**Kick-off: worm gear motor for our rotary indexers**

Our cam indexers need a drive of their own: a three-phase worm gear motor that turns the camshaft steadily while the cam makes the steps and dwells. Builders of assembly lines buy the indexers, and a failed drive stops a whole line. Plan for 2,000 a year.

**Duty**
- Camshaft speed 45 rpm, within 15 %, at 200 N m, 16 hours a day, in halls of up to 40 °C.
- The cam reverses the torque at every step. With the gear's input held, the output may have 0.2° of play at most.
- It need not hold a load at standstill.

**What it fits**
- A horizontal camshaft, 1 5/8 in with a 3/8 in key, in the indexer's own bearings. It projects 185 mm from a vertical bracket. The unit must also be held along it.
- The bracket is 300 mm wide, centred on the camshaft. Its four M12 holes are 143 mm apart across; one pair lies 93.5 mm above the camshaft, the other 146 mm below.
- Room, with all fittings: 750 mm across the machine, 380 mm high, 250 mm along the camshaft. Beside the bracket, 20 mm of that may lie behind its face.
- Mass: 75 kg at most.

**Supply and service**
- 230 or 460 V, 60 Hz, selected on site with hand tools. Entry is by 3/4 in conduit; the starter and overload relay are in the machine.
- At least 9.5 mm between bare live parts of different phases, and from them to earthed metal.
- Maintenance must be able to fit a standard NEMA 143T/145T motor without opening the oil room. Shaft: 22.225 x 54 mm, 3/16 in key. Face, if used: pilot 114.3 mm, four 3/8-16 holes on 149.2 mm.
- The machine guards the camshaft over its whole length. Elsewhere, no rigid 12 mm finger may reach a moving part that can cut or catch.

**Cost**
- Works cost under 1,100 dollars. Processes and suppliers are open.

**Design reasoning**

**1. Power and ratio**

The camshaft needs 200 N m x 4.71 rad/s = 942 W. With a single-start worm at a 5.6° lead angle and friction of about 0.03, I expect 75 % efficiency, so the motor must give 1,256 W. A 1.5 hp motor gives 1,119 W, which would do only at the slow end of the speed range, with 5 % to spare; 2 hp gives 1,490 W.

A four-pole motor runs at 1,750 rpm, and 40:1 brings that to 43.75 rpm. Its 8.1 N m becomes 8.1 x 40 x 0.75 = 243 N m. I take 240 N m as the load case.

Two starts would run more efficiently but need 80 teeth. At the same pitch that wheel is 243 mm across, and the unit grows from 335 to about 456 mm high, against 380.

**2. Gear size**

The centre distance is 76.2 mm. With an axial pitch of 9.525 mm, the wheel's pitch circle is 121.3 mm and the worm's 31.1 mm. The tooth force is 240 / 0.0606 = 4,000 N, which is also the worm's thrust.

Centres of 100 mm would ease the flanks, but they add 24 mm to the distance and 24 mm to the wheel's radius: 335 + 48 = 383 mm, too high.

The worm is cylindrical, in 42CrMo4, nitrided and polished. An hourglass worm would share the load over more teeth but needs its own tooling, which the cost aim speaks against. The CuSn12 wheel is throated, so that its flanks wrap the worm.

**3. Getting onto the camshaft**

A solid output shaft needs a coupling. Two hubs of about 62 mm add 124 mm to a unit that already takes 219 of the 250 mm. A hollow shaft slides straight over the camshaft instead. Its keyway drives, and two M6 set screws hold it lengthwise. Four feet on the bracket take the torque.

The worm lies under the wheel, in the oil. The motor then sits beside the bracket's lower holes, and the conduit box faces away from the bracket.

**4. A motor that comes off dry**

A worm cut on the motor's shaft would be shortest, but changing the motor would open the oil room. The worm therefore has its own two bearings and seal.

A foot-mounted motor needs a common base. A steel plate of 650 x 300 x 15 mm weighs 23 kg and takes the unit past 75 kg, even without the 5 kg bell. So the motor hangs by its face on a bell, and four screws release it. Two equal jaw hubs and an NBR spider join the shafts. In either direction three of the spider's six legs are loaded, with 8.1 / 0.0258 / 3 = 105 N each.

A 6 mm weep hole at the bell's underside drains any oil that passes the seal before it reaches the motor.

A hex key reaches the hubs' set screws through an 11 mm slot in the bell. That is wider than the guarding standard allows so close to the coupling, so a 1.5 mm steel cover on two M5 screws closes it.

**5. Keeping the play small**

- The housing is one iron casting. A split through the bores would put a joint into the gear's alignment.
- Its bores are H7 and positioned within 0.04 mm. The wheel, 130 mm across, enters through the 134 mm output bore.
- Taper roller bearings carry both shafts: 32916 on the output, 31306 on the worm.
- Shims, nominally 0.5 mm, centre the wheel and set the end play.
- The wheel is pressed and keyed on its shaft.

The six M8 screws of the cap or bell share the worm's thrust at 670 N each.

**6. Heat**

At full load about a quarter of 1,490 W, some 370 W, heats the oil. The housing has fins, and the 0.9 litre filling is polyglycol, good to 120 °C. I estimate a sump of 85 to 105 °C. The motor's own fan blows along its shell.

**7. The motor inside its length**

The stator bore is 95 mm and the stack 110 mm long. Torque goes with bore squared times length, so a slimmer 70 mm bore needs 203 mm of stack. The unit would then be 771 mm long, against 750.

The air gap is 0.35 mm. The cage is A380, the same alloy as the conduit box, so one die-casting alloy serves both. It conducts less than half as well as pure aluminium, so the bars are 68 mm² each and the end rings about 280 mm². I expect about 3.3 % slip.

**8. Two voltages and safe distances**

Each phase is wound in two halves, in series for 460 V and in parallel for 230 V. Nine leads end on nine M4 studs, and brass links make either connection: three for 460 V, five for 230 V. Studs stand 18 mm apart under 8 mm links, which leaves 10 mm. The lid's crown lies 10.2 mm above the stud ends, and the box's end wall 54.4 - 44 = 10.4 mm from the nearest nuts.

Studs that ended flush with the terminal board's underside would lie within 4 mm of the box screws' heads. The board therefore covers their lower ends with 2 mm of bakelite, and the way from the nuts round its edge to its underside is 5 + 7 = 12 mm. The board's own screws are nylon, because at 230 V two of the links pass within 8 mm of their heads. The earth stud stands on bare metal of the motor shell.

**9. Making the pieces at 2,000 a year**

- **Housing, carriers, cap, bell, shields:** grey iron, sand cast and machined. They need draft and 2 to 3 mm of stock. One carrier pattern serves both sides.
- **Worm:** turned, threaded, nitrided, ground on its seats, polished on its flanks.
- **Wheel:** cast ring, turned and broached, with teeth milled to the generated flank.
- **Hollow shaft, motor shaft, spacer, hubs:** turned C45, or S235 for the spacer; seats ground on the shafts.
- **Motor shell:** 5 mm plate, rolled, welded and turned. It needs no pattern.
- **Cores:** stamped 0.5 mm laminations. The rotor's come out of the stator's eye.
- **Cage, conduit box:** die cast.
- **Fan, spider:** moulded.
- **Fan cover, lid, links:** pressed from sheet.
- **Shims, nameplate, slot cover:** laser cut.
- **Gaskets, slot papers:** die cut.

**Bought:** bearings, seals, keys, screws, nuts, washers, grooved pins, fan clip, plugs, elbow, breather, terminal board, earth stud, grommet.

**10. Assembly**

1. Key and press the wheel onto the hollow shaft; add spacer and bearings.
2. Fit the lower carrier, lower the wheel set in, fit the upper carrier, each on a shim with sealant. Press in the seals.
3. Slide the worm in clear of the wheel, then move it sideways into mesh; add bearings, shims, cap, bell and input seal. Check contact and play.
4. Fit the first hub, spider, plugs, breather and nameplate.
5. Wind and varnish the stator, press it into the shell, and draw the leads out through the grommet.
6. Press rotor and bearings onto the motor shaft. Close the motor with shields, wave washer and through bolts; add fan and cover.
7. Fit earth stud, gasket, box, board, leads, links and lid.
8. Fit the second hub, bolt the motor to the bell, screw on the slot cover, fill with oil and test.

**11. Check against the brief**

| Target | Verdict |
|---|---|
| 45 rpm within 15 % | Met: 43.75 rpm; about 43.5 with the expected slip |
| 200 N m | The motor gives a calculated 240 N m, but the gear is rated at only about 220 N m. Open until the shock factor is known (see below); then to be tested |
| 16 hours a day at 40 °C | To be tested |
| Play 0.2° | 0.05 mm at the pitch line is 0.05°; bore and spigot errors can bring it to about 0.12°. The worm's end play adds 0.01° per 0.01 mm, so the shims must hold it under 0.08 mm. To be measured on each unit |
| Camshaft, bracket | Met: 41.3 mm bore; 14 mm foot holes on the given pattern |
| 750 x 380 x 250 mm | Met: 678 x 335 x 219 mm; the fan cover reaches 9 mm behind the bracket's face, beside it |
| 75 kg | Met: 63.4 kg nominal |
| Two voltages, conduit | Met: three links for 460 V or five for 230 V, under M4 nuts; 3/4 in conduit thread |
| 9.5 mm distances | Met: 10 mm between phases, 10.2 mm to earthed metal |
| NEMA motor, oil room closed | Met with the face-mounted versions; a motor with feet only does not fit |
| 12 mm finger | Met: bell slot covered, fan cover slots 6 mm. The fan cover's 18 mm eye exposes only the smooth, round shaft nose |
| 1,100 dollars | Not costed; castings, machining and bought parts must be priced before release. Served by the cylindrical worm, the shared carrier pattern, the shared casting alloy and the rolled shell |

**Trade-offs and open points**

- One rating method puts the gear at about 220 N m, so there is little reserve for shock. That is below the 240 N m load case and stays open: we must ask the buyer for the cam's peak torques and work out the shock factor. If it exceeds 1.1, the centres must grow, for which the height leaves about 22 mm.
- Milling the wheel's teeth is slow, and probably the dearest operation. Hobbing is the first saving to pursue.
- The bell's flange may hold a small void near the gate, away from oil and bolts. First castings should be sectioned.
- The low lead angle resists back-driving but is no brake.

design.py (build123d, millimetres) builds the pieces and their assembly, and ends with product, the parts list, where each made piece names the folder of its shop programs. Its other words: bodies: what moves as one, the first standing still; joins: how the copies of a body hold; joints: a tree, each at 0 in the pose drawn; flexible: thin and springy; couples: gears, screws, belts and cables; order: each copy with the way it comes from, and how far; show: about six seconds of the product at work; stands: false if it is held, hung or bolted down; mounted: what a wall, door or bench holds; part_of: the larger machine; in_place: wound, tied or threaded where it sits; yearly: how many are made in a year; spec: the ratings, loads, sizes and flows of such a product; harnesses: wires and cables with their ends, holds and runs, cut to length; fills: oil, gas, sand, potting or vacuum in a vessel, not drawn; tolerances: datums, sizes and fits that matter, by piece. Part 1 of 2:

FILE: design.py
import functools
from math import acos, asin, atan, cos, degrees, hypot, pi, radians, sin, sqrt, tan

from build123d import *


AXIS_H = 94
CENTRES = 76.2
PLAY = 0.05  # comes off each spigot
DRAFT = 1.5
SHIM = 0.5
STOCK = 2.5  # on cast faces that are machined
EDGE = 0.4  # chamfer on cut edges that a hand meets

# Gear set
LEAD, TEETH, PRESSURE, BACKLASH = 9.525, 40, 20, 0.05  # 3/8 in axial pitch
MODULE = LEAD / pi
WHEEL_R = MODULE * TEETH / 2
WORM_R = CENTRES - WHEEL_R
WORM_TIP, WORM_ROOT, WORM_LEN, WORM_GAP = WORM_R + MODULE, WORM_R - 1.25 * MODULE, 64, 2
WHEEL_FACE, WHEEL_RIM, WHEEL_BORE, WHEEL_HUB, WHEEL_HUB_D = 24, 65, 82, 44, 104
THROAT, WHEEL_FLOOR = WORM_R - MODULE, WORM_TIP + 0.2 * MODULE  # the wheel's tips and roots, from the worm's axis

# Housing: origin where the output axis meets the worm's plane
BODY_TOP, BODY_END, BODY_BACK, BODY_FRONT = 62, 85, -134, 94
FLUTE_X, FLUTE_Y = 70, 51
SEAT_Z, SEAT_D, WORM_FACE, WORM_BOSS_D = 66, 176, 90, 112
OUTPUT_BORE, WORM_BORE, ROOM_Z, WORM_ROOM_D, WORM_ROOM_END, WALL = 134, 72, 42, 80, 68, 11
CORNER_X, CORNER_END = (-115, -103), 60  # the corners beside the worm are cored out to an even wall
FEED_W, FEED_Y = 30, 68  # pads inside the end walls feed the side ports' bosses from the floor
FIN_Z, FIN_ROOT, FIN_TIP = [52 - 20 * k for k in range(6)], 12, 7
FIN_END, FIN_FRONT, FIN_BACK, FIN_X0, FIN_X1 = 98, 109, -146, -13, 28
RIB_X, RIB_Y, RIB_TOP = (-98, -116), 58, SEAT_Z
FOOT_X, FOOT_HEEL, FOOT_Y, FOOT_TOP, FOOT_SOLE, FOOT_R = (93.5, -146), (77.5, -119), 71.5, -60, -85, 15
FOOT_HOLE, FOOT_SPOT_D, FOOT_SPOT_Z = 14, 26, -62  # for M12 screws and their socket
NPT_D, NPT_PITCH, NPT_DRILL, NPT_DEPTH, NPT_IN = 21.3, 1.814, 18.25, 13, 9  # 1/2 NPT
PORT_BOSS_D, SIDE_PORT_Z, VENT_X, VENT_Z = 38, -20, 114, 5
DRAIN_X = FIN_BACK - 1
TOP_PORT, TOP_PORT_Z, PASSAGE_D, PORT_DEPTH = (-80, 66), 62, 10, 34
PLATE_X, PLATE_Z, PLATE_W, PLATE_H, PLATE_T, PLATE_PITCH, RIVET = 113.5, -48, 60, 38, 0.8, 50, 2.5
COVER_SCREW, COVER_CLEAR, COVER_TAP, COVER_DRILL = 8, 9, 16, 19
CARRIER_BC, CAP_BC = 152, 90

# Bearings and seals (bore, outside, width) and the widths of cone and cup
OUT_BRG, OUT_RINGS, OUT_BRG_Z = (80, 110, 20), (20, 16), 48  # 32916
WORM_BRG, WORM_RINGS, WORM_BRG_Y = (30, 72, 20.75), (19, 14), 65.75  # 31306
FRONT_BRG, REAR_BRG = (25, 52, 15), (17, 40, 12)  # 6205, 6203
OUT_SEAL, IN_SEAL = (76.2, 101.6, 9.5), (25, 47, 7)
SEAL_SUNK = 0.5  # seals go in from outside, up to a shoulder
SEAT_FIT, TIGHT_FIT = 0.01, 0.02  # k6 on the motor's bearing seats, m6 on the reducer's

# Carrier, cap and bell: origin on the face that lies on the shim
CARRIER_D, CARRIER_T, CARRIER_H, CARRIER_BOSS_D, CARRIER_SPIGOT = 174, 10.5, 16.5, 108, 14.5
CUP_FLOOR, OUT_SEAL_Z, CARRIER_EYE = OUT_BRG_Z + OUT_BRG[2] - SEAT_Z - SHIM, CARRIER_H - OUT_SEAL[2] - SEAL_SUNK, 97
CAP_D, CAP_T, CAP_RECESS_D = 111, 11.5, 60
CAP_SPIGOT = WORM_FACE + SHIM - WORM_BRG_Y - WORM_BRG[2]
MOTOR_Y = 236  # motor face from the output axis
BELL_L, BELL_D, BELL_FLANGE, BELL_FLOOR, BELL_R, BELL_IN_R = MOTOR_Y - WORM_FACE - SHIM, 168, 11, 20.5, 61.5, 53
SLOT_W, SLOT_FROM, SLOT_TO = 11, 39, 111
GUARD_Y, GUARD_W, GUARD_L, GUARD_T, GUARD_PITCH = 60.5, 22, 100, 1.5, 86  # the slot's cover, on a milled flat
BELL_EYE, IN_SEAL_Z, WEEP_D, WEEP_Z = 40, BELL_FLOOR - IN_SEAL[2] - SEAL_SUNK, 6, BELL_L - 20
C_PILOT, C_PILOT_H, C_BC, C_THREAD, C_PITCH, C_TAP, C_DRILL, C_CLEAR = 114.3, 4, 149.2, 9.525, 1.588, 17, 22, 10.5  # NEMA 145TC

# Shafts and coupling
OUT_BORE, OUT_KEY, OUT_KEY_TO, OUT_TURN = 41.3, 9.525, 25, 117  # slides onto a 1 5/8 in shaft with a 3/8 in key
OUT_TOP, OUT_NOSE_D, OUT_GROOVE_Z, OUT_SET_Z, SET_SCREW = 100, 74.5, 87, 94.5, 6  # groove and screw holes lie under the seal's diameter
OUT_FOOT, OUT_SET_TURNS = FOOT_SOLE + 1, (0, 90)  # the lower end, short of the soles
WHEEL_KEY, WHEEL_KEY_FLOOR, WHEEL_KEY_TO = (40, 22, 9), 35, 44.2  # DIN 6885-3
SPACER_D, SPACER_L = 88, OUT_BRG_Z - WHEEL_HUB / 2
SHAFT_D, SHAFT_OUT, KEY, KEY_L, KEY_FLOOR, KEY_TO = 22.225, 54, 4.76, 28, 8.47, 13.35  # NEMA 145TC, 3/16 in key
HUB_D, HUB_L, HUB_GAP, JAW_H, JAW_IN_D, JAWS, SPIDER_T, SPIDER_HOLE, LEG_W, LEG_LEAD = 65, 28, 20, 17.5, 39, 3, 15, 30, 14, 2  # jaws and spider
CENTRE_DEPTH, CENTRE_R = 4, 2.3  # 60 degree centre holes
MOTOR_HUB_Y = MOTOR_Y - SHAFT_OUT
WORM_END = MOTOR_HUB_Y - HUB_GAP

# Motor: z runs from the C-face toward the fan, y is up
SHELL_D, SHELL_T, SHELL_BORE, REGISTER, SHELL_FROM, SHELL_TO, SHIELD_SPIGOT = 165.1, 5, 158, 158.5, 34, 282, 5  # wall and spigots
CORE_FROM, CORE_L, STATOR_BORE, AIR_GAP, ROTOR_BORE = 75, 110, 95, 0.35, 32
SLOTS, SLOT_MOUTH, SLOT_FOOT, SLOT_CENTRE, SLOT_R, LINER, LINER_OUT, WEDGE_TO = 36, 2.4, 48.5, 61, 3.3, 0.25, 3, 54
HEAD_L, HEAD_IN, HEAD_OUT = 28, 50, 67  # end turns, with their phase paper
BARS, BAR_R, BAR_FOOT, BRIDGE, SKEW, RING_IN, RING_OUT, RING_T, RING_WALL = 28, 2.6, 27, 0.6, 10, 21, 46.8, 16, 6.5
TIE_BC, TIE_TURN, TIE_D, TIE_CLEAR, TIE_L, TIE_TAP = 149, 25, 5, 5.5, 260, 15  # through bolts
SHIELD_T, FRONT_HUB_D, REAR_HUB_D, REAR_HUB_L, WAVE_GAP = 8, 68, 54, 16, 2
REAR_BRG_Z = SHELL_TO - WAVE_GAP - REAR_BRG[2]
LUGS, LUG_R, LUG_W, POST_BC, POST_D = 16, 92, 6, 154, 12
FAN_Z, FAN_D, BLADE_H, FAN_L, FAN_WALL, BLADES, FAN_BORE, FAN_FLAT, CLIP_D, CLIP_T = 293, 132, 24, 10, 2.5, 9, 16, 6.5, 12, 1.3
CLIP_Z = FAN_Z + FAN_L + 0.15
COVER_Z, COVER_L, COVER_R, COVER_BAND_R, COVER_STEP, COVER_T, DIMPLE = 329, 50, 90.5, 94, 28, 1.5, 2.5  # sheet stiff enough to be tumbled
FLAT_END, SHAFT_END, SHAFT_NOSE_D = CLIP_Z + 4, COVER_Z - 8, 12  # all that a finger meets in the cover's eye is a smooth, round nose
GRILLE_R, GRILLE_W, GRILLE_SPOKE, GRILLE_EYE = (18, 28, 38, 48), 6, 5, 18
POST_H, POST_TAP = COVER_Z - COVER_T - DIMPLE - SHELL_TO, 11

# Conduit box: origin on the motor axis under its middle, y toward the gearbox
BOX_AT, BOX_W, BOX_L, BOX_R, BOX_FOOT, BOX_TOP, BOX_WALL = 206, 88, 114, 16, 78, 117, 3
RIM_W, RIM_L, RIM_R, RIM_T, LID_SCREWS = 102, 146, 12, 6, (80, 127)
CONDUIT_Y, CONDUIT_Z, CONDUIT_X, CONDUIT_D, CONDUIT_THREAD = -17, 96, 55, 35, 26.67  # 3/4 NPSM; its face stands proud of the lid
CONDUIT_L = 15
GASKET, GASKET_GAP, PAD_T, PAD_GAP = 1.5, 1.2, 2, 1.3  # under the lid and under the box
SADDLE_R = SHELL_D / 2 + PAD_GAP
BOX_SCREW_X, BOX_SCREW_Y, LEAD_Y, LEAD_HOLE, BOX_PAD_Z, BOX_FEET_D, WASHER_T = 14, (14, -33), -20, 16, 88, 10, 0.6
GROMMET_BORE, GROMMET_D, GROMMET_BARB, GROMMET_LIP, LEAD_WINDOW = 9, 22, 18.5, 3, 23.5  # the grommet hugs the sleeved leads, and the box's floor clears it
EARTH_Y, EARTH_Z, EARTH_SPOT_D, EARTH_WINDOW = -41, SHELL_D / 2 - 0.4, 12, 13  # the earth stud stands on a bare spot face of the shell itself
EARTH_IN, EARTH_COLLAR, EARTH_OUT = 6, 8, 10  # the stud's collar lifts the lug over the box's floor
BOARD_Y, BOARD_Z, BOARD_T, BOARD_TAP, BOARD_FIX, STUD_PITCH, LINK_W, LINK_T = 22, 94, 7, 9.2, 66, 18, 8, 1
STUD_H, STUD_FOOT, LUG_T, LOCK_T, NUT, EARTH_NUT = 13, 2, 0.8, 0.9, (4, 7, 3.2), (5, 8, 4.7)  # nuts: thread, across flats, height
BOARD_TOP = BOARD_Z + BOARD_T
LINK_Z, EARTH_LUG_Z = BOARD_TOP + LUG_T + LOCK_T + NUT[2], EARTH_Z + WASHER_T + EARTH_COLLAR  # links and the supply's lugs lie on the lower nuts
LID_T, LID_LIP, LID_CROWN, CROWN_W, CROWN_L, CROWN_R = 1.2, 4, 6, 88, 132, 27


def eased(points):
    """A closed outline in which each corner (r, z, c) has a chamfer of c."""
    out = []
    for before, p, after in zip([points[-1], *points], points, [*points[1:], points[0]]):
        for q in (before, after)[:2 if len(p) > 2 else 1]:
            f = p[2] / hypot(q[0] - p[0], q[1] - p[1]) if len(p) > 2 else 0
            out.append((p[0] + (q[0] - p[0]) * f, p[1] + (q[1] - p[1]) * f))
    return out


def outline(points, plane=Plane.XY):
    """A face through the points in which each corner (u, v, r) has a radius of r."""
    area = sum(p[0] * q[1] - p[1] * q[0] for p, q in zip(points, [*points[1:], points[0]]))
    face = Face(Wire.make_polygon([p[:2] for p in (points if area > 0 else points[::-1])]))
    for p in points:
        if len(p) > 2:
            face = face.fillet_2d(p[2], [face.vertices().sort_by_distance(p[:2])[0]])
    return plane * face


def turned(points):
    """A body of revolution about z, with chamfers."""
    return Solid.revolve(outline(eased(points), Plane.XZ), 360, Axis.Z)


def drafted(face, plane, length, angle=DRAFT):
    """A face in XY, set on the plane and drawn out from it with draft."""
    return plane.location * Solid.extrude_taper(face, (0, 0, length), angle)


def ring_of(circle, count, start=0):
    return [(circle / 2 * cos(radians(start + 360 * k / count)), circle / 2 * sin(radians(start + 360 * k / count))) for k in range(count)]


def drilled(plane, places, d, depth, thread=0, thread_depth=0):
    """Holes under a plane, with the drill's point and a plain thread at its major diameter."""
    mouth = [(thread / 2, 0), (thread / 2, -thread_depth), (d / 2, -thread_depth)] if thread else [(d / 2, 0)]
    hole = turned([(0, 0), *mouth, (d / 2, -depth), (0, -depth - d / 2 * tan(radians(20)))])
    return [plane.location * Pos(p) * hole for p in places]


def rims(part, plane):
    """The outlines of the bored or drilled faces that lie in a plane."""
    return [face.outer_wire() for face in part.faces().filter_by(plane) if face.inner_wires() and plane.contains(face.center(), 0.001)]


def keyseat(floor, at, length, width):
    """A round-ended keyseat on the +x side of a shaft along z."""
    with BuildPart() as seat:
        with BuildSketch(Plane.YZ.offset(floor)), Locations((0, at)):
            SlotOverall(length, width, rotation=90)
        extrude(amount=10)
    return seat.part


BASE = (Align.CENTER, Align.CENTER, Align.MIN)
FROM_AXIS = (Align.MIN, Align.CENTER, Align.CENTER)
CARRIER_HOLES, CAP_HOLES = ring_of(CARRIER_BC, 6, 30), ring_of(CAP_BC, 6)
C_HOLES, TIE_HOLES, POSTS = ring_of(C_BC, 4, 45), ring_of(TIE_BC, 4, TIE_TURN), ring_of(POST_BC, 2, 135)
FOOT_HOLES = [(x, s * FOOT_Y) for x in FOOT_X for s in (1, -1)]
LID_HOLES = [(i * LID_SCREWS[0] / 2, j * LID_SCREWS[1] / 2) for i in (1, -1) for j in (1, -1)]
PLATE_HOLES = [(s * PLATE_PITCH / 2, 0) for s in (1, -1)]
BOARD_HOLES = [(s * BOARD_FIX / 2, BOARD_Y - STUD_PITCH / 2) for s in (1, -1)]
BOX_HOLES = [(s * BOX_SCREW_X, y) for y in BOX_SCREW_Y for s in (1, -1)]
STUDS = [(i * STUD_PITCH, BOARD_Y + j * STUD_PITCH) for j in (1, 0, -1) for i in (-1, 0, 1)]  # leads 4 5 6, 7 8 9, 1 2 3
LINKS = [(0, 0), (1, 0), (2, 0), (0, 1), (2, 1)]  # column and layer: set for 460 V, with the two more that 230 V takes on top
LOWER_SEATS = [(*p, BOARD_TOP + LUG_T) for p in STUDS]  # of lock washers and nuts
UPPER_SEATS = [(*p, LINK_Z + (LINK_T * sum(k in (c, c + 3) for c, _ in LINKS) or LUG_T)) for k, p in enumerate(STUDS)]
EARTH_SEATS = [(0, EARTH_Y, z) for z in (EARTH_Z, EARTH_LUG_Z + LUG_T)]


def facing(origin, way):
    """A plane on a face of the housing or box that looks along way."""
    return Plane(origin, (0, 1, 0) if way[0] else (1, 0, 0), way)


SEATS = [facing((0, 0, s * SEAT_Z), (0, 0, s)) for s in (1, -1)]
WORM_FACES = [facing((-CENTRES, s * WORM_FACE, 0), (0, s, 0)) for s in (1, -1)]
SIDE_PORTS = [facing((0, s * FIN_END, SIDE_PORT_Z), (0, s, 0)) for s in (1, -1)]
TOP_PORTS = [facing((*TOP_PORT, s * TOP_PORT_Z), (0, 0, s)) for s in (1, -1)]  # for other mounting positions
VENT_PORT, PLATE_PAD = facing((VENT_X, 0, VENT_Z), (1, 0, 0)), facing((PLATE_X, 0, PLATE_Z), (1, 0, 0))
DRAIN_PORT, SOLES = facing((DRAIN_X, 0, 0), (-1, 0, 0)), facing((0, 0, FOOT_SOLE), (0, 0, -1))
FACED = [(SEATS, SEAT_D + 2), (WORM_FACES, WORM_BOSS_D + 1), (SIDE_PORTS + [VENT_PORT], PORT_BOSS_D + 1), (TOP_PORTS, 28)]


# ---------------------------------------------------------------- reducer
def drawn(points, length):
    """An outline on the housing's parting, y = 0, drawn toward -y."""
    return drafted(outline(points), Plane.XZ, length)


def roof(x0, x1, z):
    """Trims the flat ends of bosses to the pattern's draft."""
    return drawn([(x0, -z), (x1, -z), (x1, z), (x0, z)], FIN_END)


BODY_BOTTOM, CAST_SOLE = -BODY_TOP - 2, FOOT_SOLE - STOCK - 2
FOOT_SECTIONS = [[(x + s * (FOOT_R + 2), FOOT_TOP + 2, 4), (x + s * (FOOT_R + 2), CAST_SOLE), (heel, CAST_SOLE), (heel - s * 4, -72, 6), (heel - s * 17, BODY_BOTTOM - 4), (heel - s * 17, FOOT_TOP + 2)]
                 for x, heel, s in zip(FOOT_X, FOOT_HEEL, (1, -1))]
ARCH = [(-58, CAST_SOLE - 1), (58, CAST_SOLE - 1), (30, FOOT_TOP + 3), (-30, FOOT_TOP + 3)]  # between the feet


@functools.cache
def housing_outside():
    """The housing as cast, with its stock."""
    with BuildPart() as feet:
        add([drawn(section, FIN_END) for section in FOOT_SECTIONS])
        with BuildSketch(), Locations((sum(FOOT_X) / 2, 0)):
            RectangleRounded(FOOT_X[0] - FOOT_X[1] + 2 * FOOT_R + 5, 2 * (FOOT_Y + FOOT_R), FOOT_R + 1)
        extrude(amount=CAST_SOLE, mode=Mode.INTERSECT)
        extrude(outline(ARCH, Plane.YZ), 200, both=True, mode=Mode.SUBTRACT)
    fins = [drawn([(x - 6, BODY_TOP - 6), (x - 3.5, RIB_TOP, 2.5), (x + 3.5, RIB_TOP, 2.5), (x + 6, BODY_TOP - 6)], RIB_Y) for x in RIB_X]
    for k, z in enumerate(FIN_Z):
        left, right, root, tip = FIN_X0 if k < 3 else FIN_X1, FLUTE_X - 1, FIN_ROOT / 2, FIN_TIP / 2
        fin = drafted(outline([(left, z - root), (right, z - root), (right, z + root), (left, z + root)]), Plane.XZ.offset(BODY_END - 1), FIN_END - BODY_END + 1, 10)
        fins.append(fin.fillet(2, fin.edges().group_by(Axis.Y)[0]))
        for x0, x1 in [(BODY_FRONT - 4, FIN_FRONT)] * (k < 4) + [(BODY_BACK + 16, FIN_BACK)] * (k < 5):
            fins.append(drawn([(x0, z + root + 1), (x1, z + tip, 2.5), (x1, z - tip, 2.5), (x0, z - root - 1)], FLUTE_Y - 2))
    with BuildPart() as bosses:
        Cylinder(SEAT_D / 2, 2 * AXIS_H)
        with Locations(VENT_PORT.offset(BODY_FRONT - VENT_X - 4), DRAIN_PORT.offset(DRAIN_X - BODY_BACK - 4)):
            Cylinder(PORT_BOSS_D / 2 - 2, 40, align=BASE)
        add(roof(DRAIN_X, VENT_X + STOCK, SEAT_Z + STOCK + 1.8), mode=Mode.INTERSECT)
    with BuildPart() as blanks:  # blank bosses
        with Locations((BODY_FRONT + 11, 0, FIN_Z[0] - 2), (BODY_BACK - 9, 0, FIN_Z[0] - 2)):
            Cylinder(9, 40, rotation=(0, 90, 0))
        add(roof(BODY_BACK - 19, BODY_FRONT + 21, AXIS_H), mode=Mode.INTERSECT)
    with BuildPart() as port_pads:
        with BuildSketch(), Locations((TOP_PORT[0], 0)):
            SlotCenterToCenter(2 * TOP_PORT[1], PORT_BOSS_D - 4, rotation=90)
        extrude(amount=AXIS_H, both=True)
        add(roof(BODY_BACK, 0, TOP_PORT_Z + 3.4), mode=Mode.INTERSECT)
    pad = [(BODY_FRONT - 4, PLATE_H / 2 + 4), (PLATE_X + STOCK, PLATE_H / 2 + 2), (PLATE_X + STOCK, -PLATE_H / 2 - 2), (BODY_FRONT - 4, -PLATE_H / 2 - 2)]
    with BuildPart() as half:
        add(drawn([(BODY_FRONT, BODY_TOP, 6), (BODY_FRONT, BODY_BOTTOM), (-120, BODY_BOTTOM), (-120, -40, 10), (BODY_BACK, -22, 30), (BODY_BACK, BODY_TOP, 20)], BODY_END))
        flute = [(FLUTE_X - 1, -BODY_END - 5), (FLUTE_X + 1, -FLUTE_Y - 4, 16), (BODY_FRONT + 5, 1 - FLUTE_Y), (BODY_FRONT + 5, -BODY_END - 5)]
        extrude(outline(flute), SEAT_Z, both=True, mode=Mode.SUBTRACT)
        add([feet.part, bosses.part, blanks.part, drawn([(x, z + PLATE_Z) for x, z in pad], PLATE_W / 2 + 2), *fins])
    with BuildPart() as casting:
        add(half.part + (half.part + port_pads.part).mirror(Plane.XZ))
        with Locations(*[face.offset(BODY_END - WORM_FACE - 1) for face in WORM_FACES]):
            Cone(WORM_BOSS_D / 2 - 1, WORM_BOSS_D / 2 - 1.5, WORM_FACE + STOCK - BODY_END + 1, align=BASE)
        with Locations(*[port.offset(BODY_END - FIN_END - 1) for port in SIDE_PORTS]):
            Cone(PORT_BOSS_D / 2 + 1, PORT_BOSS_D / 2 - 1, FIN_END + STOCK - BODY_END + 1, align=BASE)
    return casting.part


@functools.cache
def housing_room():
    """The oil room and its four mouths, as cored."""
    y, x = BODY_END - WALL, BODY_FRONT - WALL
    plan = [(12 - CENTRES, 50), (-45, 58, 20), (-15, y, 20), (FLUTE_X - WALL, y, 10), (FLUTE_X - WALL, FLUTE_Y - 7, 12), (x, FLUTE_Y - WALL, 8)]
    with BuildPart() as corners:
        extrude(outline([(0, ROOM_Z), (CORNER_X[0], ROOM_Z, 8), (CORNER_X[0], 0, 30), (CORNER_X[1], -ROOM_Z, 8), (0, -ROOM_Z)], Plane.XZ), CORNER_END, both=True)
        fillet(corners.edges().filter_by(Plane.XZ), 5)
    with BuildPart() as room:
        extrude(outline(plan + [(u, -v, *r) for u, v, *r in plan[::-1]]), ROOM_Z, both=True)
        fillet(room.edges().filter_by(Plane.XY), 4)
        Cylinder(OUTPUT_BORE / 2 - STOCK, 2 * (SEAT_Z + 2 * STOCK))
        with Locations((-CENTRES, 0, 0)):
            Cylinder(WORM_ROOM_D / 2, 2 * WORM_ROOM_END, rotation=(90, 0, 0))
            Cylinder(WORM_BORE / 2 - STOCK, 2 * (WORM_FACE + STOCK), rotation=(90, 0, 0))
        add(corners.part)
        for s in (1, -1):
            pad = [(s * FEED_Y, -ROOM_Z), (s * FEED_Y, 8 - ROOM_Z, 8), (s * y, SIDE_PORT_Z - 4), (s * y, -ROOM_Z)]
            extrude(outline(pad, Plane.YZ), FEED_W / 2, both=True, mode=Mode.SUBTRACT)
    return room.part


def make_housing():
    with BuildPart() as faced:
        with Locations((0, 0, FOOT_SOLE - 10)):
            Box(400, 400, 20)
        for faces, d in FACED:
            with Locations(*faces):
                Cylinder(d / 2, 20, align=BASE)
        with Locations(PLATE_PAD):
            Box(PLATE_W + 10, PLATE_H + 10, 5, align=BASE)
        with Locations(Plane.XY.offset(FOOT_SPOT_Z)), Locations(*FOOT_HOLES):
            Cylinder(FOOT_SPOT_D / 2, 5, align=BASE)
            with Locations((0, 0, FOOT_TOP - FOOT_SPOT_Z - EDGE)):  # chamfers the spot face's rim
                Cone(FOOT_SPOT_D / 2, FOOT_SPOT_D / 2 + 1.5, 1.5, align=BASE)
        Cylinder(OUTPUT_BORE / 2, 2 * SEAT_Z)
        with Locations((-CENTRES, 0, 0)):
            Cylinder(WORM_BORE / 2, 2 * WORM_FACE, rotation=(90, 0, 0))
    holes = drilled(SOLES, FOOT_HOLES, FOOT_HOLE, FOOT_TOP - FOOT_SOLE + 3) + drilled(PLATE_PAD, PLATE_HOLES, RIVET, 8)
    for faces, places in ((SEATS, CARRIER_HOLES), (WORM_FACES, CAP_HOLES)):
        for face in faces:
            holes += drilled(face, places, 6.8, COVER_DRILL, COVER_SCREW, COVER_TAP)
    for port in SIDE_PORTS + [VENT_PORT, DRAIN_PORT]:
        holes += drilled(port, [(0, 0)], NPT_DRILL, PORT_DEPTH, NPT_D, NPT_DEPTH)
    for port in TOP_PORTS:
        holes.append(drilled(port, [(0, 0)], NPT_DRILL, NPT_DEPTH + 4, NPT_D, NPT_DEPTH)[0] + drilled(port, [(0, 0)], PASSAGE_D, PORT_DEPTH))
    with BuildPart() as housing:
        add(housing_outside())
        add([housing_room(), faced.part], mode=Mode.SUBTRACT)
        add(holes, mode=Mode.SUBTRACT)
        with Locations(SOLES, Plane.XY.offset(FOOT_SPOT_Z)), Locations(*FOOT_HOLES):
            add(turned([(0, 0), (FOOT_HOLE / 2 + EDGE, 0), (0, -FOOT_HOLE / 2 - EDGE)]), mode=Mode.SUBTRACT)
        edges = [edge for face in (SEATS[0], *WORM_FACES, *SIDE_PORTS, VENT_PORT, PLATE_PAD, SOLES) for rim in rims(housing.part, face) for edge in rim.edges()]
        open_arc = rims(housing.part, SEATS[1])[0].edges().sort_by(SortBy.LENGTH)[-1]  # two feet and the nameplate's pad cover the rest of the lower seat's rim
        chamfer([*edges, open_arc], EDGE)
    return housing.part


CARRIER = [(OUT_BRG[1] / 2, -CARRIER_SPIGOT, 1), ((OUTPUT_BORE - PLAY) / 2, -CARRIER_SPIGOT, 1), ((OUTPUT_BORE - PLAY) / 2, 0), (CARRIER_D / 2, 0, 0.5),
           (CARRIER_D / 2, CARRIER_T, 1), (CARRIER_BOSS_D / 2 + 5, CARRIER_T), (CARRIER_BOSS_D / 2, CARRIER_H), (OUT_SEAL[1] / 2, CARRIER_H, 0.8),
           (OUT_SEAL[1] / 2, OUT_SEAL_Z), (CARRIER_EYE / 2, OUT_SEAL_Z), (CARRIER_EYE / 2, CUP_FLOOR), (OUT_BRG[1] / 2, CUP_FLOOR)]
SPIGOT = [(CAP_RECESS_D / 2, -CAP_SPIGOT), ((WORM_BORE - PLAY) / 2, -CAP_SPIGOT, 0.8), ((WORM_BORE - PLAY) / 2, 0)]  # bears on the cup of a worm bearing
CAP = [(0, -CAP_SPIGOT / 2), (CAP_RECESS_D / 2, -CAP_SPIGOT / 2, 1), *SPIGOT, (CAP_D / 2, 0, 0.5), (CAP_D / 2, CAP_T, 1), (0, CAP_T)]
BELL_RISE = (BELL_L - BELL_FLANGE - BELL_FLOOR) * tan(radians(1.2))
BELL_OUTSIDE = [(CAP_D / 2, 0), (CAP_D / 2 + 0.5, 8, 4), (BELL_R, 15, 8), (BELL_R + BELL_RISE, BELL_L - BELL_FLANGE, 3)]
BELL = [(IN_SEAL[1] / 2, BELL_FLOOR, 0.8), (IN_SEAL[1] / 2, IN_SEAL_Z), (BELL_EYE / 2, IN_SEAL_Z), (BELL_EYE / 2, 0), (CAP_RECESS_D / 2, 0), *SPIGOT,
        (BELL_D / 2, 0), (BELL_D / 2, BELL_L, 1), (C_PILOT / 2, BELL_L, 0.5), (C_PILOT / 2, BELL_L - C_PILOT_H - 1),
        (BELL_IN_R + BELL_RISE, BELL_L - C_PILOT_H - 1), (BELL_IN_R, BELL_FLOOR)]
GUARD_Z = (SLOT_FROM + SLOT_TO) / 2
GUARD_SEAT, GUARD_HOLES = facing((0, GUARD_Y, GUARD_Z), (0, 1, 0)), [(0, s * GUARD_PITCH / 2) for s in (1, -1)]
GUARD_FLAT = [(GUARD_Y + up, GUARD_Z + s * (GUARD_L / 2 + 1 + up)) for up, s in ((0, -1), (0, 1), (5, 1), (5, -1))]  # its ends slope


def make_carrier():
    with BuildPart() as carrier:
        add(turned(CARRIER))
        with Locations(*CARRIER_HOLES):
            Hole(COVER_CLEAR / 2)
    return carrier.part


def make_worm_cap():
    with BuildPart() as cap:
        add(turned(CAP))
        with Locations(*CAP_HOLES):
            Hole(COVER_CLEAR / 2)
    return cap.part


def make_bell():
    with BuildPart() as bell:
        add(turned(BELL))
        revolve(outline(BELL_OUTSIDE + [(BELL_D, BELL_L - BELL_FLANGE), (BELL_D, 0)], Plane.XZ), Axis.Z, mode=Mode.SUBTRACT)
        chamfer([max(rims(bell.part, Plane.XY.offset(z)), key=lambda rim: rim.length).edge() for z in (0, BELL_L - BELL_FLANGE)], EDGE)
        with Locations(*CAP_HOLES):
            Cylinder(COVER_CLEAR / 2, BELL_FLOOR, align=BASE, mode=Mode.SUBTRACT)
        with Locations(*C_HOLES):
            Hole(C_CLEAR / 2)
        extrude(outline(GUARD_FLAT, Plane.YZ), 30, both=True, mode=Mode.SUBTRACT)
        with BuildSketch(Plane.XZ.offset(-BELL_IN_R + 5)), Locations((0, GUARD_Z)):
            SlotOverall(SLOT_TO - SLOT_FROM, SLOT_W, rotation=90)
        extrude(amount=-20, mode=Mode.SUBTRACT)
        chamfer(bell.faces().filter_by(Plane.XZ)[0].inner_wires().edges(), EDGE)
        with Locations(GUARD_SEAT), Locations(*GUARD_HOLES):
            Cylinder(2.5, 20, mode=Mode.SUBTRACT)
        with Locations(facing((0, 0, WEEP_Z), (-1, 0, 0))):
            Cylinder(WEEP_D / 2, BELL_D, align=BASE, mode=Mode.SUBTRACT)
    return bell.part


def make_slot_cover():
    with BuildPart() as cover:
        with BuildSketch():
            RectangleRounded(GUARD_W, GUARD_L, 3)
            with Locations(*GUARD_HOLES):
                Circle(2.75, mode=Mode.SUBTRACT)
        extrude(amount=GUARD_T)
    return cover.part


def flat_ring(outside, inside, thick, holes=(), hole=COVER_CLEAR):
    with BuildPart() as ring:
        with BuildSketch():
            Circle(outside / 2)
            Circle(inside / 2, mode=Mode.SUBTRACT)
            for place in holes:
                with Locations(place):
                    Circle(hole / 2, mode=Mode.SUBTRACT)
        extrude(amount=thick)
    return ring.part


def make_carrier_shim():
    return flat_ring(CARRIER_D, OUTPUT_BORE + 1, SHIM, CARRIER_HOLES)


def make_worm_shim():
    return flat_ring(CAP_D, WORM_BORE + 1, SHIM, CAP_HOLES)


def mirrored(points):
    return [(r, -z, *c) for r, z, *c in points[::-1]] + points


JOURNAL, JOURNAL_END, NECK, WORM_LAND_END = (WORM_BRG[0] + TIGHT_FIT) / 2, WORM_BRG_Y + 20, WORM_ROOT - 0.2, 112
WORM = [(0, CENTRE_DEPTH - JOURNAL_END), (CENTRE_R, -JOURNAL_END), *mirrored([(WORM_TIP, WORM_LEN / 2 - 7), (NECK, WORM_LEN / 2), (NECK, 48), (WORM_TIP, 58), (WORM_TIP, WORM_BRG_Y, 0.5), (JOURNAL, WORM_BRG_Y), (JOURNAL, JOURNAL_END, 0.8)]),
        (IN_SEAL[0] / 2, JOURNAL_END), (IN_SEAL[0] / 2, WORM_LAND_END), (SHAFT_D / 2, WORM_LAND_END + 4), (SHAFT_D / 2, WORM_END, 0.8), (CENTRE_R, WORM_END), (0, WORM_END - CENTRE_DEPTH)]
WORM_KEY_AT = WORM_END - KEY_L / 2 - 2


def make_worm():
    mouth = WORM_GAP / 2 + (WORM_TIP + 0.5 - WORM_ROOT) * tan(radians(PRESSURE))
    groove = [(WORM_ROOT, WORM_GAP / 2), (WORM_TIP + 0.5, mouth), (WORM_TIP + 0.5, -mouth), (WORM_ROOT, -WORM_GAP / 2)]
    turn = Solid.sweep(outline(groove, Plane.XZ), Wire([Edge.make_helix(LEAD, LEAD, WORM_R)]), is_frenet=True)
    with BuildPart() as worm:
        add(Rot(0, 0, 180) * turned(WORM))
        for k in range(-4, 4):  # one start, right hand
            add(Pos(0, 0, (k + 0.25) * LEAD) * turn, mode=Mode.SUBTRACT)
        add(keyseat(KEY_FLOOR, WORM_KEY_AT, KEY_L, KEY), mode=Mode.SUBTRACT)
    return worm.part


WHEEL = [(WHEEL_BORE / 2, -WHEEL_HUB / 2, 1), *mirrored([(WHEEL_RIM, WHEEL_FACE / 2, 1), (WHEEL_HUB_D / 2, WHEEL_FACE / 2), (WHEEL_HUB_D / 2, WHEEL_HUB / 2, 1)]), (WHEEL_BORE / 2, WHEEL_HUB / 2, 1)]


def flank(radius, z, side):
    """How far round the wheel, in radians, the worm's thread sweeps at this radius and height as the two turn together."""
    def swept(angle):
        x = CENTRES - radius * cos(angle)
        half = (LEAD - WORM_GAP + BACKLASH) / 2 - (hypot(x, z) - WORM_ROOT) * tan(radians(PRESSURE))
        return side * (angle - (radius * sin(angle) - LEAD * atan(z / x) / (2 * pi)) / WHEEL_R) + half / WHEEL_R
    reach = acos(min(1, (CENTRES - sqrt(WHEEL_FLOOR ** 2 - z ** 2)) / radius))
    return side * max(swept(reach * k / 100) for k in range(-100, 101))


def gap_section(z):
    """One tooth gap at a height over the worm's plane, centred on +x."""
    root, top = CENTRES - sqrt(WHEEL_FLOOR ** 2 - z ** 2), WHEEL_RIM + 0.3
    radii = [root + (top - root) * (k / 8) ** 1.5 for k in range(9)]
    left, right = [[Rot(0, 0, degrees(flank(r, z, side))) * Vertex(r, 0, z) for r in radii] for side in (1, -1)]
    with BuildLine(mode=Mode.PRIVATE) as edge:
        rise, fall = Spline([Vector(p) for p in left]), Spline([Vector(p) for p in right[::-1]])
        Line(rise @ 1, fall @ 0)
        Line(fall @ 1, rise @ 0)
    return edge.wire()


def make_wheel():
    gap = Solid.make_loft([gap_section((WHEEL_FACE + 1) * k / 10) for k in range(-5, 6)])
    with BuildPart() as wheel:
        add(turned(WHEEL))
        Torus(CENTRES, THROAT, mode=Mode.SUBTRACT)
        with PolarLocations(0, TEETH, 180 / TEETH):
            add(gap, mode=Mode.SUBTRACT)
        Box(WHEEL_KEY_TO, WHEEL_KEY[1], WHEEL_HUB, align=FROM_AXIS, mode=Mode.SUBTRACT)
    return wheel.part


WHEEL_SEAT, OUT_JOURNAL, OUT_LAND = WHEEL_BORE / 2 + 0.045, (OUT_BRG[0] + TIGHT_FIT) / 2, OUT_SEAL[0] / 2
LAND_Z, NOSE_Z = OUT_BRG_Z + OUT_BRG[2] + 1, OUT_GROOVE_Z - 1
HOLLOW = [(OUT_BORE / 2, OUT_FOOT, 1), (OUT_LAND - 2.3, OUT_FOOT), (OUT_LAND, OUT_FOOT + 5), (OUT_LAND, -LAND_Z), (OUT_JOURNAL, -LAND_Z, 1), (OUT_JOURNAL, -OUT_BRG_Z),
          (SPACER_D / 2, -OUT_BRG_Z, 0.5), (SPACER_D / 2, -WHEEL_HUB / 2, 0.5), (WHEEL_SEAT, -WHEEL_HUB / 2), (WHEEL_SEAT, WHEEL_HUB / 2 - 3), (OUT_JOURNAL, WHEEL_HUB / 2 - 0.5),
          (OUT_JOURNAL, LAND_Z, 1), (OUT_LAND, LAND_Z), (OUT_LAND, NOSE_Z - 3), (OUT_NOSE_D / 2, NOSE_Z), (OUT_NOSE_D / 2, OUT_TOP, 1.5), (OUT_BORE / 2, OUT_TOP, 1)]
OUT_KEY_FROM = sqrt(OUT_BORE ** 2 - OUT_KEY ** 2) / 2 + EDGE  # where the keyway's chamfers end
OUT_KEYWAY = mirrored([(OUT_KEY_TO, OUT_KEY / 2), (OUT_KEY_FROM, OUT_KEY / 2), (OUT_KEY_FROM - 2, OUT_KEY / 2 + 2), (0, OUT_KEY / 2 + 2)])
OUT_SETS = [Rot(0, 0, turn) * Pos(0, 0, OUT_SET_Z) * Rot(0, 90, 0) for turn in OUT_SET_TURNS]
SPACER = [(OUT_BRG[0] / 2 + 0.1, 0, 0.5), (SPACER_D / 2, 0, 0.5), (SPACER_D / 2, SPACER_L, 0.5), (OUT_BRG[0] / 2 + 0.1, SPACER_L, 0.5)]


def make_hollow_shaft():
    with BuildPart() as shaft:
        add(turned(HOLLOW))
        with Locations((0, 0, OUT_GROOVE_Z)):
            add(flat_ring(OUT_NOSE_D + 2, OUT_NOSE_D - 2, 2), mode=Mode.SUBTRACT)
        chamfer(shaft.edges(Select.LAST).filter_by(GeomType.CIRCLE).group_by(SortBy.RADIUS)[-1], EDGE)
        extrude(outline(OUT_KEYWAY), OUT_TOP, both=True, mode=Mode.SUBTRACT)
        add(Rot(0, 0, 180) * keyseat(WHEEL_KEY_FLOOR, 0, *WHEEL_KEY[:2]), mode=Mode.SUBTRACT)
        with Locations(*OUT_SETS):
            Cylinder(SET_SCREW / 2, OUT_LAND + 1, align=BASE, mode=Mode.SUBTRACT)
    return shaft.part


def make_spacer():
    with BuildPart() as spacer:
        add(turned(SPACER))
    return spacer.part


def make_nameplate():
    with BuildPart() as plate:
        with BuildSketch():
            RectangleRounded(PLATE_W, PLATE_H, 2)
            with Locations(*PLATE_HOLES):
                Circle(RIVET / 2 + 0.25, mode=Mode.SUBTRACT)
        extrude(amount=PLATE_T)
    return plate.part


# ---------------------------------------------------------------- coupling
HUB_BORE, NOTCH_TURN = SHAFT_D + 0.025, -30
HUB = [(HUB_BORE / 2, -HUB_L, 0.5), (HUB_D / 2, -HUB_L, 1), (HUB_D / 2, JAW_H, 0.5), (JAW_IN_D / 2, JAW_H, 0.5), (JAW_IN_D / 2, 0), (HUB_BORE / 2, 0, 0.5)]


def make_hub():
    with BuildPart() as hub:
        add(turned(HUB))
        with BuildSketch(), PolarLocations(0, JAWS, NOTCH_TURN):  # each notch takes two legs and the other hub's jaw
            with Locations((-LEG_W, 0)):
                Polygon((0, 0), (HUB_D, HUB_D * tan(radians(30))), (HUB_D, -HUB_D * tan(radians(30))), align=None)
        extrude(amount=JAW_H, mode=Mode.SUBTRACT)
        Box(KEY_TO, KEY, 2 * HUB_L, align=FROM_AXIS, mode=Mode.SUBTRACT)
        with Locations(Plane.YZ), Locations((0, -HUB_L / 2)):
            Cylinder(SET_SCREW / 2, HUB_D, align=BASE, mode=Mode.SUBTRACT)
    return hub.part


def make_spider():
    with BuildPart() as spider:
        leg = Box(HUB_D, LEG_W, SPIDER_T, mode=Mode.PRIVATE)
        with PolarLocations(0, JAWS):  # the chamfers lead the jaws in
            add(leg.chamfer(LEG_LEAD, None, leg.edges().filter_by(Axis.X)))
        Cylinder(HUB_D / 2 - 0.5, SPIDER_T, mode=Mode.INTERSECT)
        Cylinder(JAW_IN_D / 2 - 0.5, SPIDER_T)
        Hole(SPIDER_HOLE / 2)
        with PolarLocations(HUB_D / 2 - 7, 2 * JAWS):  # pips keep the hubs apart
            Cylinder(3, HUB_GAP)
    return spider.part


# ---------------------------------------------------------------- motor
SHELL_L, CORE_TO, SPIGOT_R, STATOR_R = SHELL_TO - SHELL_FROM, CORE_FROM + CORE_L, (REGISTER - PLAY) / 2, SHELL_BORE / 2 + 0.045
SHELL = [(REGISTER / 2, SHELL_FROM, 0.5), (SHELL_D / 2, SHELL_FROM), (SHELL_D / 2, SHELL_TO), (REGISTER / 2, SHELL_TO, 0.5), (REGISTER / 2, SHELL_TO - 8), (SHELL_D / 2 - SHELL_T, SHELL_TO - 8),
         (SHELL_D / 2 - SHELL_T, CORE_TO), (SHELL_BORE / 2, CORE_TO), (SHELL_BORE / 2, CORE_FROM - 2), (REGISTER / 2, CORE_FROM - 4)]
UNDER_BOX = Plane((0, 0, BOX_AT), (1, 0, 0), (0, 1, 0))  # the box's axes, in the motor


def make_shell():
    with BuildPart() as shell:
        add(turned(SHELL))
        for place, d in [((0, LEAD_Y), LEAD_HOLE), ((0, EARTH_Y), 5), ((0, EARTH_Y, EARTH_Z), EARTH_SPOT_D), *((p, 5) for p in BOX_HOLES)]:
            with Locations(UNDER_BOX), Locations(place):
                Cylinder(d / 2, SHELL_D, align=BASE, mode=Mode.SUBTRACT)
    return shell.part


SLOT_LEAN = pi / SLOTS
WEDGE_R = (SLOT_R - LINER - (SLOT_CENTRE - SLOT_FOOT) * sin(SLOT_LEAN)) / (1 - sin(SLOT_LEAN))
WEDGE_CENTRE = SLOT_FOOT + WEDGE_R


def u_shape(centre, r, end, lean=SLOT_LEAN):
    """A round on +x whose sides run to x = end, between teeth of even width."""
    side = (centre - r * sin(lean), r * cos(lean))
    toe = (end, side[1] - (side[0] - end) * tan(lean))
    with BuildLine(mode=Mode.PRIVATE) as edge:
        Polyline(side, toe, (toe[0], -toe[1]), (side[0], -side[1]))
        ThreePointArc(side, (centre + (r if end < centre else -r), 0), (side[0], -side[1]))
    face = Face(edge.wire())
    return face if face.normal_at().Z > 0 else -face


def make_stator_core(stock=0):
    with BuildPart() as core:
        with BuildSketch():
            Circle(STATOR_R + stock)
            Circle(STATOR_BORE / 2, mode=Mode.SUBTRACT)
            with PolarLocations(0, SLOTS):
                add(u_shape(SLOT_CENTRE, SLOT_R, SLOT_FOOT), mode=Mode.SUBTRACT)
            with PolarLocations(SLOT_FOOT - 0.5, SLOTS):
                Rectangle(2, SLOT_MOUTH, mode=Mode.SUBTRACT)
            with PolarLocations(TIE_BC / 2 + 4, 4, TIE_TURN):
                SlotCenterToCenter(8, TIE_CLEAR + 0.5, mode=Mode.SUBTRACT)
        extrude(amount=CORE_L)
    return core.part


def folded_paper(centre, r, end):
    with BuildPart() as paper:
        with BuildSketch(Plane.XY.offset(-LINER_OUT)):
            add(u_shape(centre, r, end))
            add(u_shape(centre, r - LINER, end), mode=Mode.SUBTRACT)
        extrude(amount=CORE_L + 2 * LINER_OUT)
    return paper.part


def make_liner():
    return folded_paper(SLOT_CENTRE, SLOT_R, SLOT_FOOT)


def make_wedge():
    """Caps the coil, with its legs lapped inside the liner's."""
    return folded_paper(WEDGE_CENTRE, WEDGE_R, WEDGE_TO)


def make_winding():
    with BuildPart() as winding:
        with BuildSketch(Plane.XY.offset(-LINER_OUT - 2)), PolarLocations(0, SLOTS):
            add(u_shape(SLOT_CENTRE, SLOT_R - LINER, WEDGE_TO) + u_shape(WEDGE_CENTRE, WEDGE_R - LINER, WEDGE_TO))
        extrude(amount=CORE_L + 2 * LINER_OUT + 4)
        for near, far in ((-LINER_OUT - 1, -HEAD_L), (CORE_L + LINER_OUT + 1, CORE_L + HEAD_L)):
            revolve(outline([(SLOT_FOOT, near), (HEAD_OUT, near, 2), (HEAD_OUT, far, 7), (HEAD_IN, far, 7)], Plane.XZ), Axis.Z)
    return winding.part


@functools.cache
def rotor_bars():
    """Drop-shaped, between teeth of even width."""
    head, lean = STATOR_BORE / 2 - AIR_GAP - BRIDGE - BAR_R, pi / BARS
    with BuildSketch(mode=Mode.PRIVATE) as section:
        for centre in (head, BAR_FOOT):
            add(u_shape(centre, BAR_R - (head - centre) * sin(lean), (head + BAR_FOOT) / 2, lean))
    bar = Solid.extrude_linear_with_rotation(section.face(), (0, 0, 0), (0, 0, CORE_L), SKEW)
    return [Rot(0, 0, 360 * k / BARS) * bar for k in range(BARS)]


def make_rotor_core(stock=0):
    with BuildPart() as core:
        add(flat_ring(STATOR_BORE - 2 * (AIR_GAP - stock), ROTOR_BORE - 2 * stock, CORE_L))
        add(rotor_bars(), mode=Mode.SUBTRACT)
    return core.part


END_RING = [(RING_IN, 0), (RING_OUT, 0), (RING_OUT - 0.5, RING_T, 1.5), (RING_OUT - RING_WALL + 0.5, RING_T, 1.5), (RING_OUT - RING_WALL, RING_WALL, 1),  # its groove takes the balance weights
            (RING_IN + RING_WALL, RING_WALL, 1), (RING_IN + RING_WALL - 0.5, RING_T, 1.5), (RING_IN + 0.5, RING_T, 1.5)]
END_RINGS = [[(r, near + way * z, *c) for r, z, *c in END_RING] for near, way in ((0, -1), (CORE_L, 1))]


def make_cage():
    with BuildPart() as cage:
        add(rotor_bars())
        revolve([outline(ring, Plane.XZ) for ring in END_RINGS], Axis.Z)
    return cage.part


FRONT_SEAT, CORE_SEAT, REAR_SEAT = (FRONT_BRG[0] + SEAT_FIT) / 2, ROTOR_BORE / 2 + 0.02, (REAR_BRG[0] + SEAT_FIT) / 2
MOTOR_SHAFT = [(0, CENTRE_DEPTH - SHAFT_OUT), (CENTRE_R, -SHAFT_OUT), (SHAFT_D / 2, -SHAFT_OUT, 0.8), (SHAFT_D / 2, 0), (FRONT_SEAT, 0, 0.8), (FRONT_SEAT, SHIELD_T + FRONT_BRG[2]), (15.5, SHIELD_T + FRONT_BRG[2], 0.5),
               (15.5, CORE_FROM - 3), (CORE_SEAT, CORE_FROM), (CORE_SEAT, CORE_TO), (17.5, CORE_TO), (17.5, CORE_TO + 10), (15.5, CORE_TO + 14), (15.5, REAR_BRG_Z - 20),
               (11, REAR_BRG_Z - 10), (11, REAR_BRG_Z, 0.5), (REAR_SEAT, REAR_BRG_Z), (REAR_SEAT, SHELL_TO - 1), (FAN_BORE / 2, SHELL_TO), (FAN_BORE / 2, FLAT_END, 0.8),
               (SHAFT_NOSE_D / 2, FLAT_END), (SHAFT_NOSE_D / 2, SHAFT_END, 1.5), (CENTRE_R, SHAFT_END), (0, SHAFT_END - CENTRE_DEPTH)]
MOTOR_KEY_AT = -SHAFT_OUT + KEY_L / 2 + 2


def make_motor_shaft():
    with BuildPart() as shaft:
        add(turned(MOTOR_SHAFT))
        add(keyseat(KEY_FLOOR, MOTOR_KEY_AT, KEY_L, KEY), mode=Mode.SUBTRACT)
        with Locations((FAN_FLAT, 0, FAN_Z)):
            Box(5, FAN_BORE, FLAT_END - FAN_Z, align=(Align.MIN, Align.CENTER, Align.MIN), mode=Mode.SUBTRACT)
        with Locations((0, 0, CLIP_Z)):
            add(flat_ring(FAN_BORE + 2, CLIP_D, CLIP_T + 0.05), mode=Mode.SUBTRACT)
    return shaft.part


FRONT_HUB_TOP, FRONT_TOP = SHIELD_T + FRONT_BRG[2] + 3, SHELL_FROM + SHIELD_SPIGOT
FRONT_DISH = [(FRONT_HUB_D / 2, FRONT_TOP + 5), (FRONT_HUB_D / 2 + 1, SHIELD_T - 2, 5), (65, SHIELD_T - 2, 8), (67, FRONT_TOP + 5)]
FRONT_SHIELD = [(FRONT_SEAT + 0.3, -C_PILOT_H), ((C_PILOT - PLAY) / 2, -C_PILOT_H, 0.8), ((C_PILOT - PLAY) / 2, 0), (SHELL_D / 2, 0, 1.5), (SHELL_D / 2, SHELL_FROM, 0.5),
                (SPIGOT_R, SHELL_FROM), (SPIGOT_R, FRONT_TOP, 0.8), (50, FRONT_TOP), (50, FRONT_HUB_TOP), (FRONT_BRG[1] / 2, FRONT_HUB_TOP, 0.8), (FRONT_BRG[1] / 2, SHIELD_T),
                (FRONT_BRG[1] / 2 - 3.5, SHIELD_T), (FRONT_BRG[1] / 2 - 3.5, SHIELD_T - 2), (FRONT_SEAT + 0.3, SHIELD_T - 2)]


def make_front_shield():
    with BuildPart() as shield:
        add(turned(FRONT_SHIELD))
        revolve(outline(FRONT_DISH, Plane.XZ), Axis.Z, mode=Mode.SUBTRACT)
        add(drilled(facing((0, 0, 0), (0, 0, -1)), C_HOLES, 8, C_DRILL, C_THREAD, C_TAP), mode=Mode.SUBTRACT)
        add(drilled(Plane.XY.offset(FRONT_TOP), TIE_HOLES, 4.2, TIE_TAP + 3, TIE_D, TIE_TAP), mode=Mode.SUBTRACT)
    return shield.part

REAR_SHIELD = [(FAN_BORE / 2 + 0.3, 2), (REAR_BRG[1] / 2 - 6, 2), (REAR_BRG[1] / 2 - 6, 0), (REAR_BRG[1] / 2, 0), (REAR_BRG[1] / 2, -REAR_HUB_L, 0.8), (50, -REAR_HUB_L), (50, -SHIELD_SPIGOT),
               (SPIGOT_R, -SHIELD_SPIGOT, 0.8), (SPIGOT_R, 0), (LUG_R, 0), (LUG_R, POST_H), (FAN_BORE / 2 + 0.3, POST_H)]
TIE_SEAT, DISH_Z = SHIELD_T - 1.6, 1


@functools.cache
def rear_casting():
    """The rear shield as cast, with its stock."""
    with BuildPart() as casting:
        revolve(outline([(0, -REAR_HUB_L - STOCK), (REAR_HUB_D / 2, -REAR_HUB_L - STOCK), (REAR_HUB_D / 2 + 1, DISH_Z, 4), (66, DISH_Z, 3), (68, -SHIELD_SPIGOT - STOCK), (SHELL_D / 2 - 0.5, -SHIELD_SPIGOT - STOCK),
                         (SHELL_D / 2 + 0.3, DISH_Z), (SHELL_D / 2 - 1.2, SHIELD_T, 1.5), (0, SHIELD_T)], Plane.XZ), Axis.Z)
        with BuildSketch(Plane.XY.offset(DISH_Z)), PolarLocations(LUG_R - 6, LUGS, 180 / LUGS):
            Rectangle(16, LUG_W)
        extrude(amount=SHIELD_T - DISH_Z - 1.5, taper=3)
        with Locations(Plane.XY.offset(DISH_Z)), Locations(*POSTS):
            Cone(POST_D / 2 + 1.5, POST_D / 2, POST_H + STOCK - DISH_Z, align=BASE)
    return casting.part


def make_rear_shield():
    with BuildPart() as shield:
        add(rear_casting())
        add(turned(REAR_SHIELD), mode=Mode.INTERSECT)
        with Locations(*TIE_HOLES):
            Hole(TIE_CLEAR / 2)
            with Locations((0, 0, TIE_SEAT)):
                Cylinder(6.5, 3, align=BASE, mode=Mode.SUBTRACT)
        add(drilled(Plane.XY.offset(POST_H), POSTS, 4.2, POST_TAP + 3, 5, POST_TAP), mode=Mode.SUBTRACT)
    return shield.part


def fan_bore():
    """The D-shaped bore, which is the shaft's size at its narrow end."""
    with BuildPart() as bore:
        with BuildSketch():
            Circle(FAN_BORE / 2 + 0.1)
            split(bisect_by=Plane.YZ.offset(FAN_FLAT + 0.1), keep=Keep.BOTTOM)
        extrude(amount=FAN_L, taper=degrees(atan(0.1 / FAN_L)))
    return bore.part


def make_fan():
    with BuildPart() as fan:
        Cone(FAN_D / 2, FAN_D / 2 - 0.05, FAN_WALL, align=BASE)
        Cone(FAN_BORE / 2 + FAN_WALL + 0.3, FAN_BORE / 2 + FAN_WALL, BLADE_H, align=BASE)
        with BuildSketch(), PolarLocations((FAN_D + FAN_BORE) / 4, BLADES):
            Rectangle((FAN_D - FAN_BORE) / 2 - 3.5, FAN_WALL - 0.3)
        extrude(amount=BLADE_H, taper=0.8)
        on_disc = fan.faces().filter_by(Plane.XY).sort_by(Axis.Z)[1].inner_wires().edges()
        on_hub = fan.edges(Select.NEW).filter_by_position(Axis.Z, FAN_L, BLADE_H - 1)
        fillet(on_disc + on_hub, FAN_WALL / 2)
        revolve(outline([(0, FAN_L), (FAN_BORE / 2 + FAN_WALL, FAN_L), (FAN_BORE / 2 + FAN_WALL + 2, FAN_L - 1), (30, FAN_L - 1), (45, BLADE_H), (0, BLADE_H)], Plane.XZ), Axis.Z, mode=Mode.SUBTRACT)
        add(fan_bore(), mode=Mode.SUBTRACT)
    return fan.part


def cover_form(inset, past=0):
    """The solid that the fan cover's outside (inset 0) or inside encloses; its end face lies at z = 0."""
    r, band, slant = COVER_R - inset, COVER_BAND_R - inset, inset * tan(radians(22.5))
    with BuildPart() as form:
        revolve(outline([(0, -inset), (r, -inset, 4 - inset), (r, (band - r) / 2 - COVER_STEP - slant, 2 + inset), (band, (r - band) / 2 - COVER_STEP - slant, 3 - inset),
                         (band, -COVER_L - past), (0, -COVER_L - past)], Plane.XZ), Axis.Z)
        dimple = outline([(0, -DIMPLE - inset), (6 + slant, -DIMPLE - inset), (6 + DIMPLE + slant, -inset), (0, -inset)], Plane.XZ)
        with Locations(*POSTS):
            add(Solid.revolve(dimple, 360, Axis.Z), mode=Mode.SUBTRACT)
    return form.part


def grille_span(r):
    """Half the angle between the end centres of an arc slot."""
    return 45 - degrees(asin((GRILLE_SPOKE + GRILLE_W) / 2 / r))
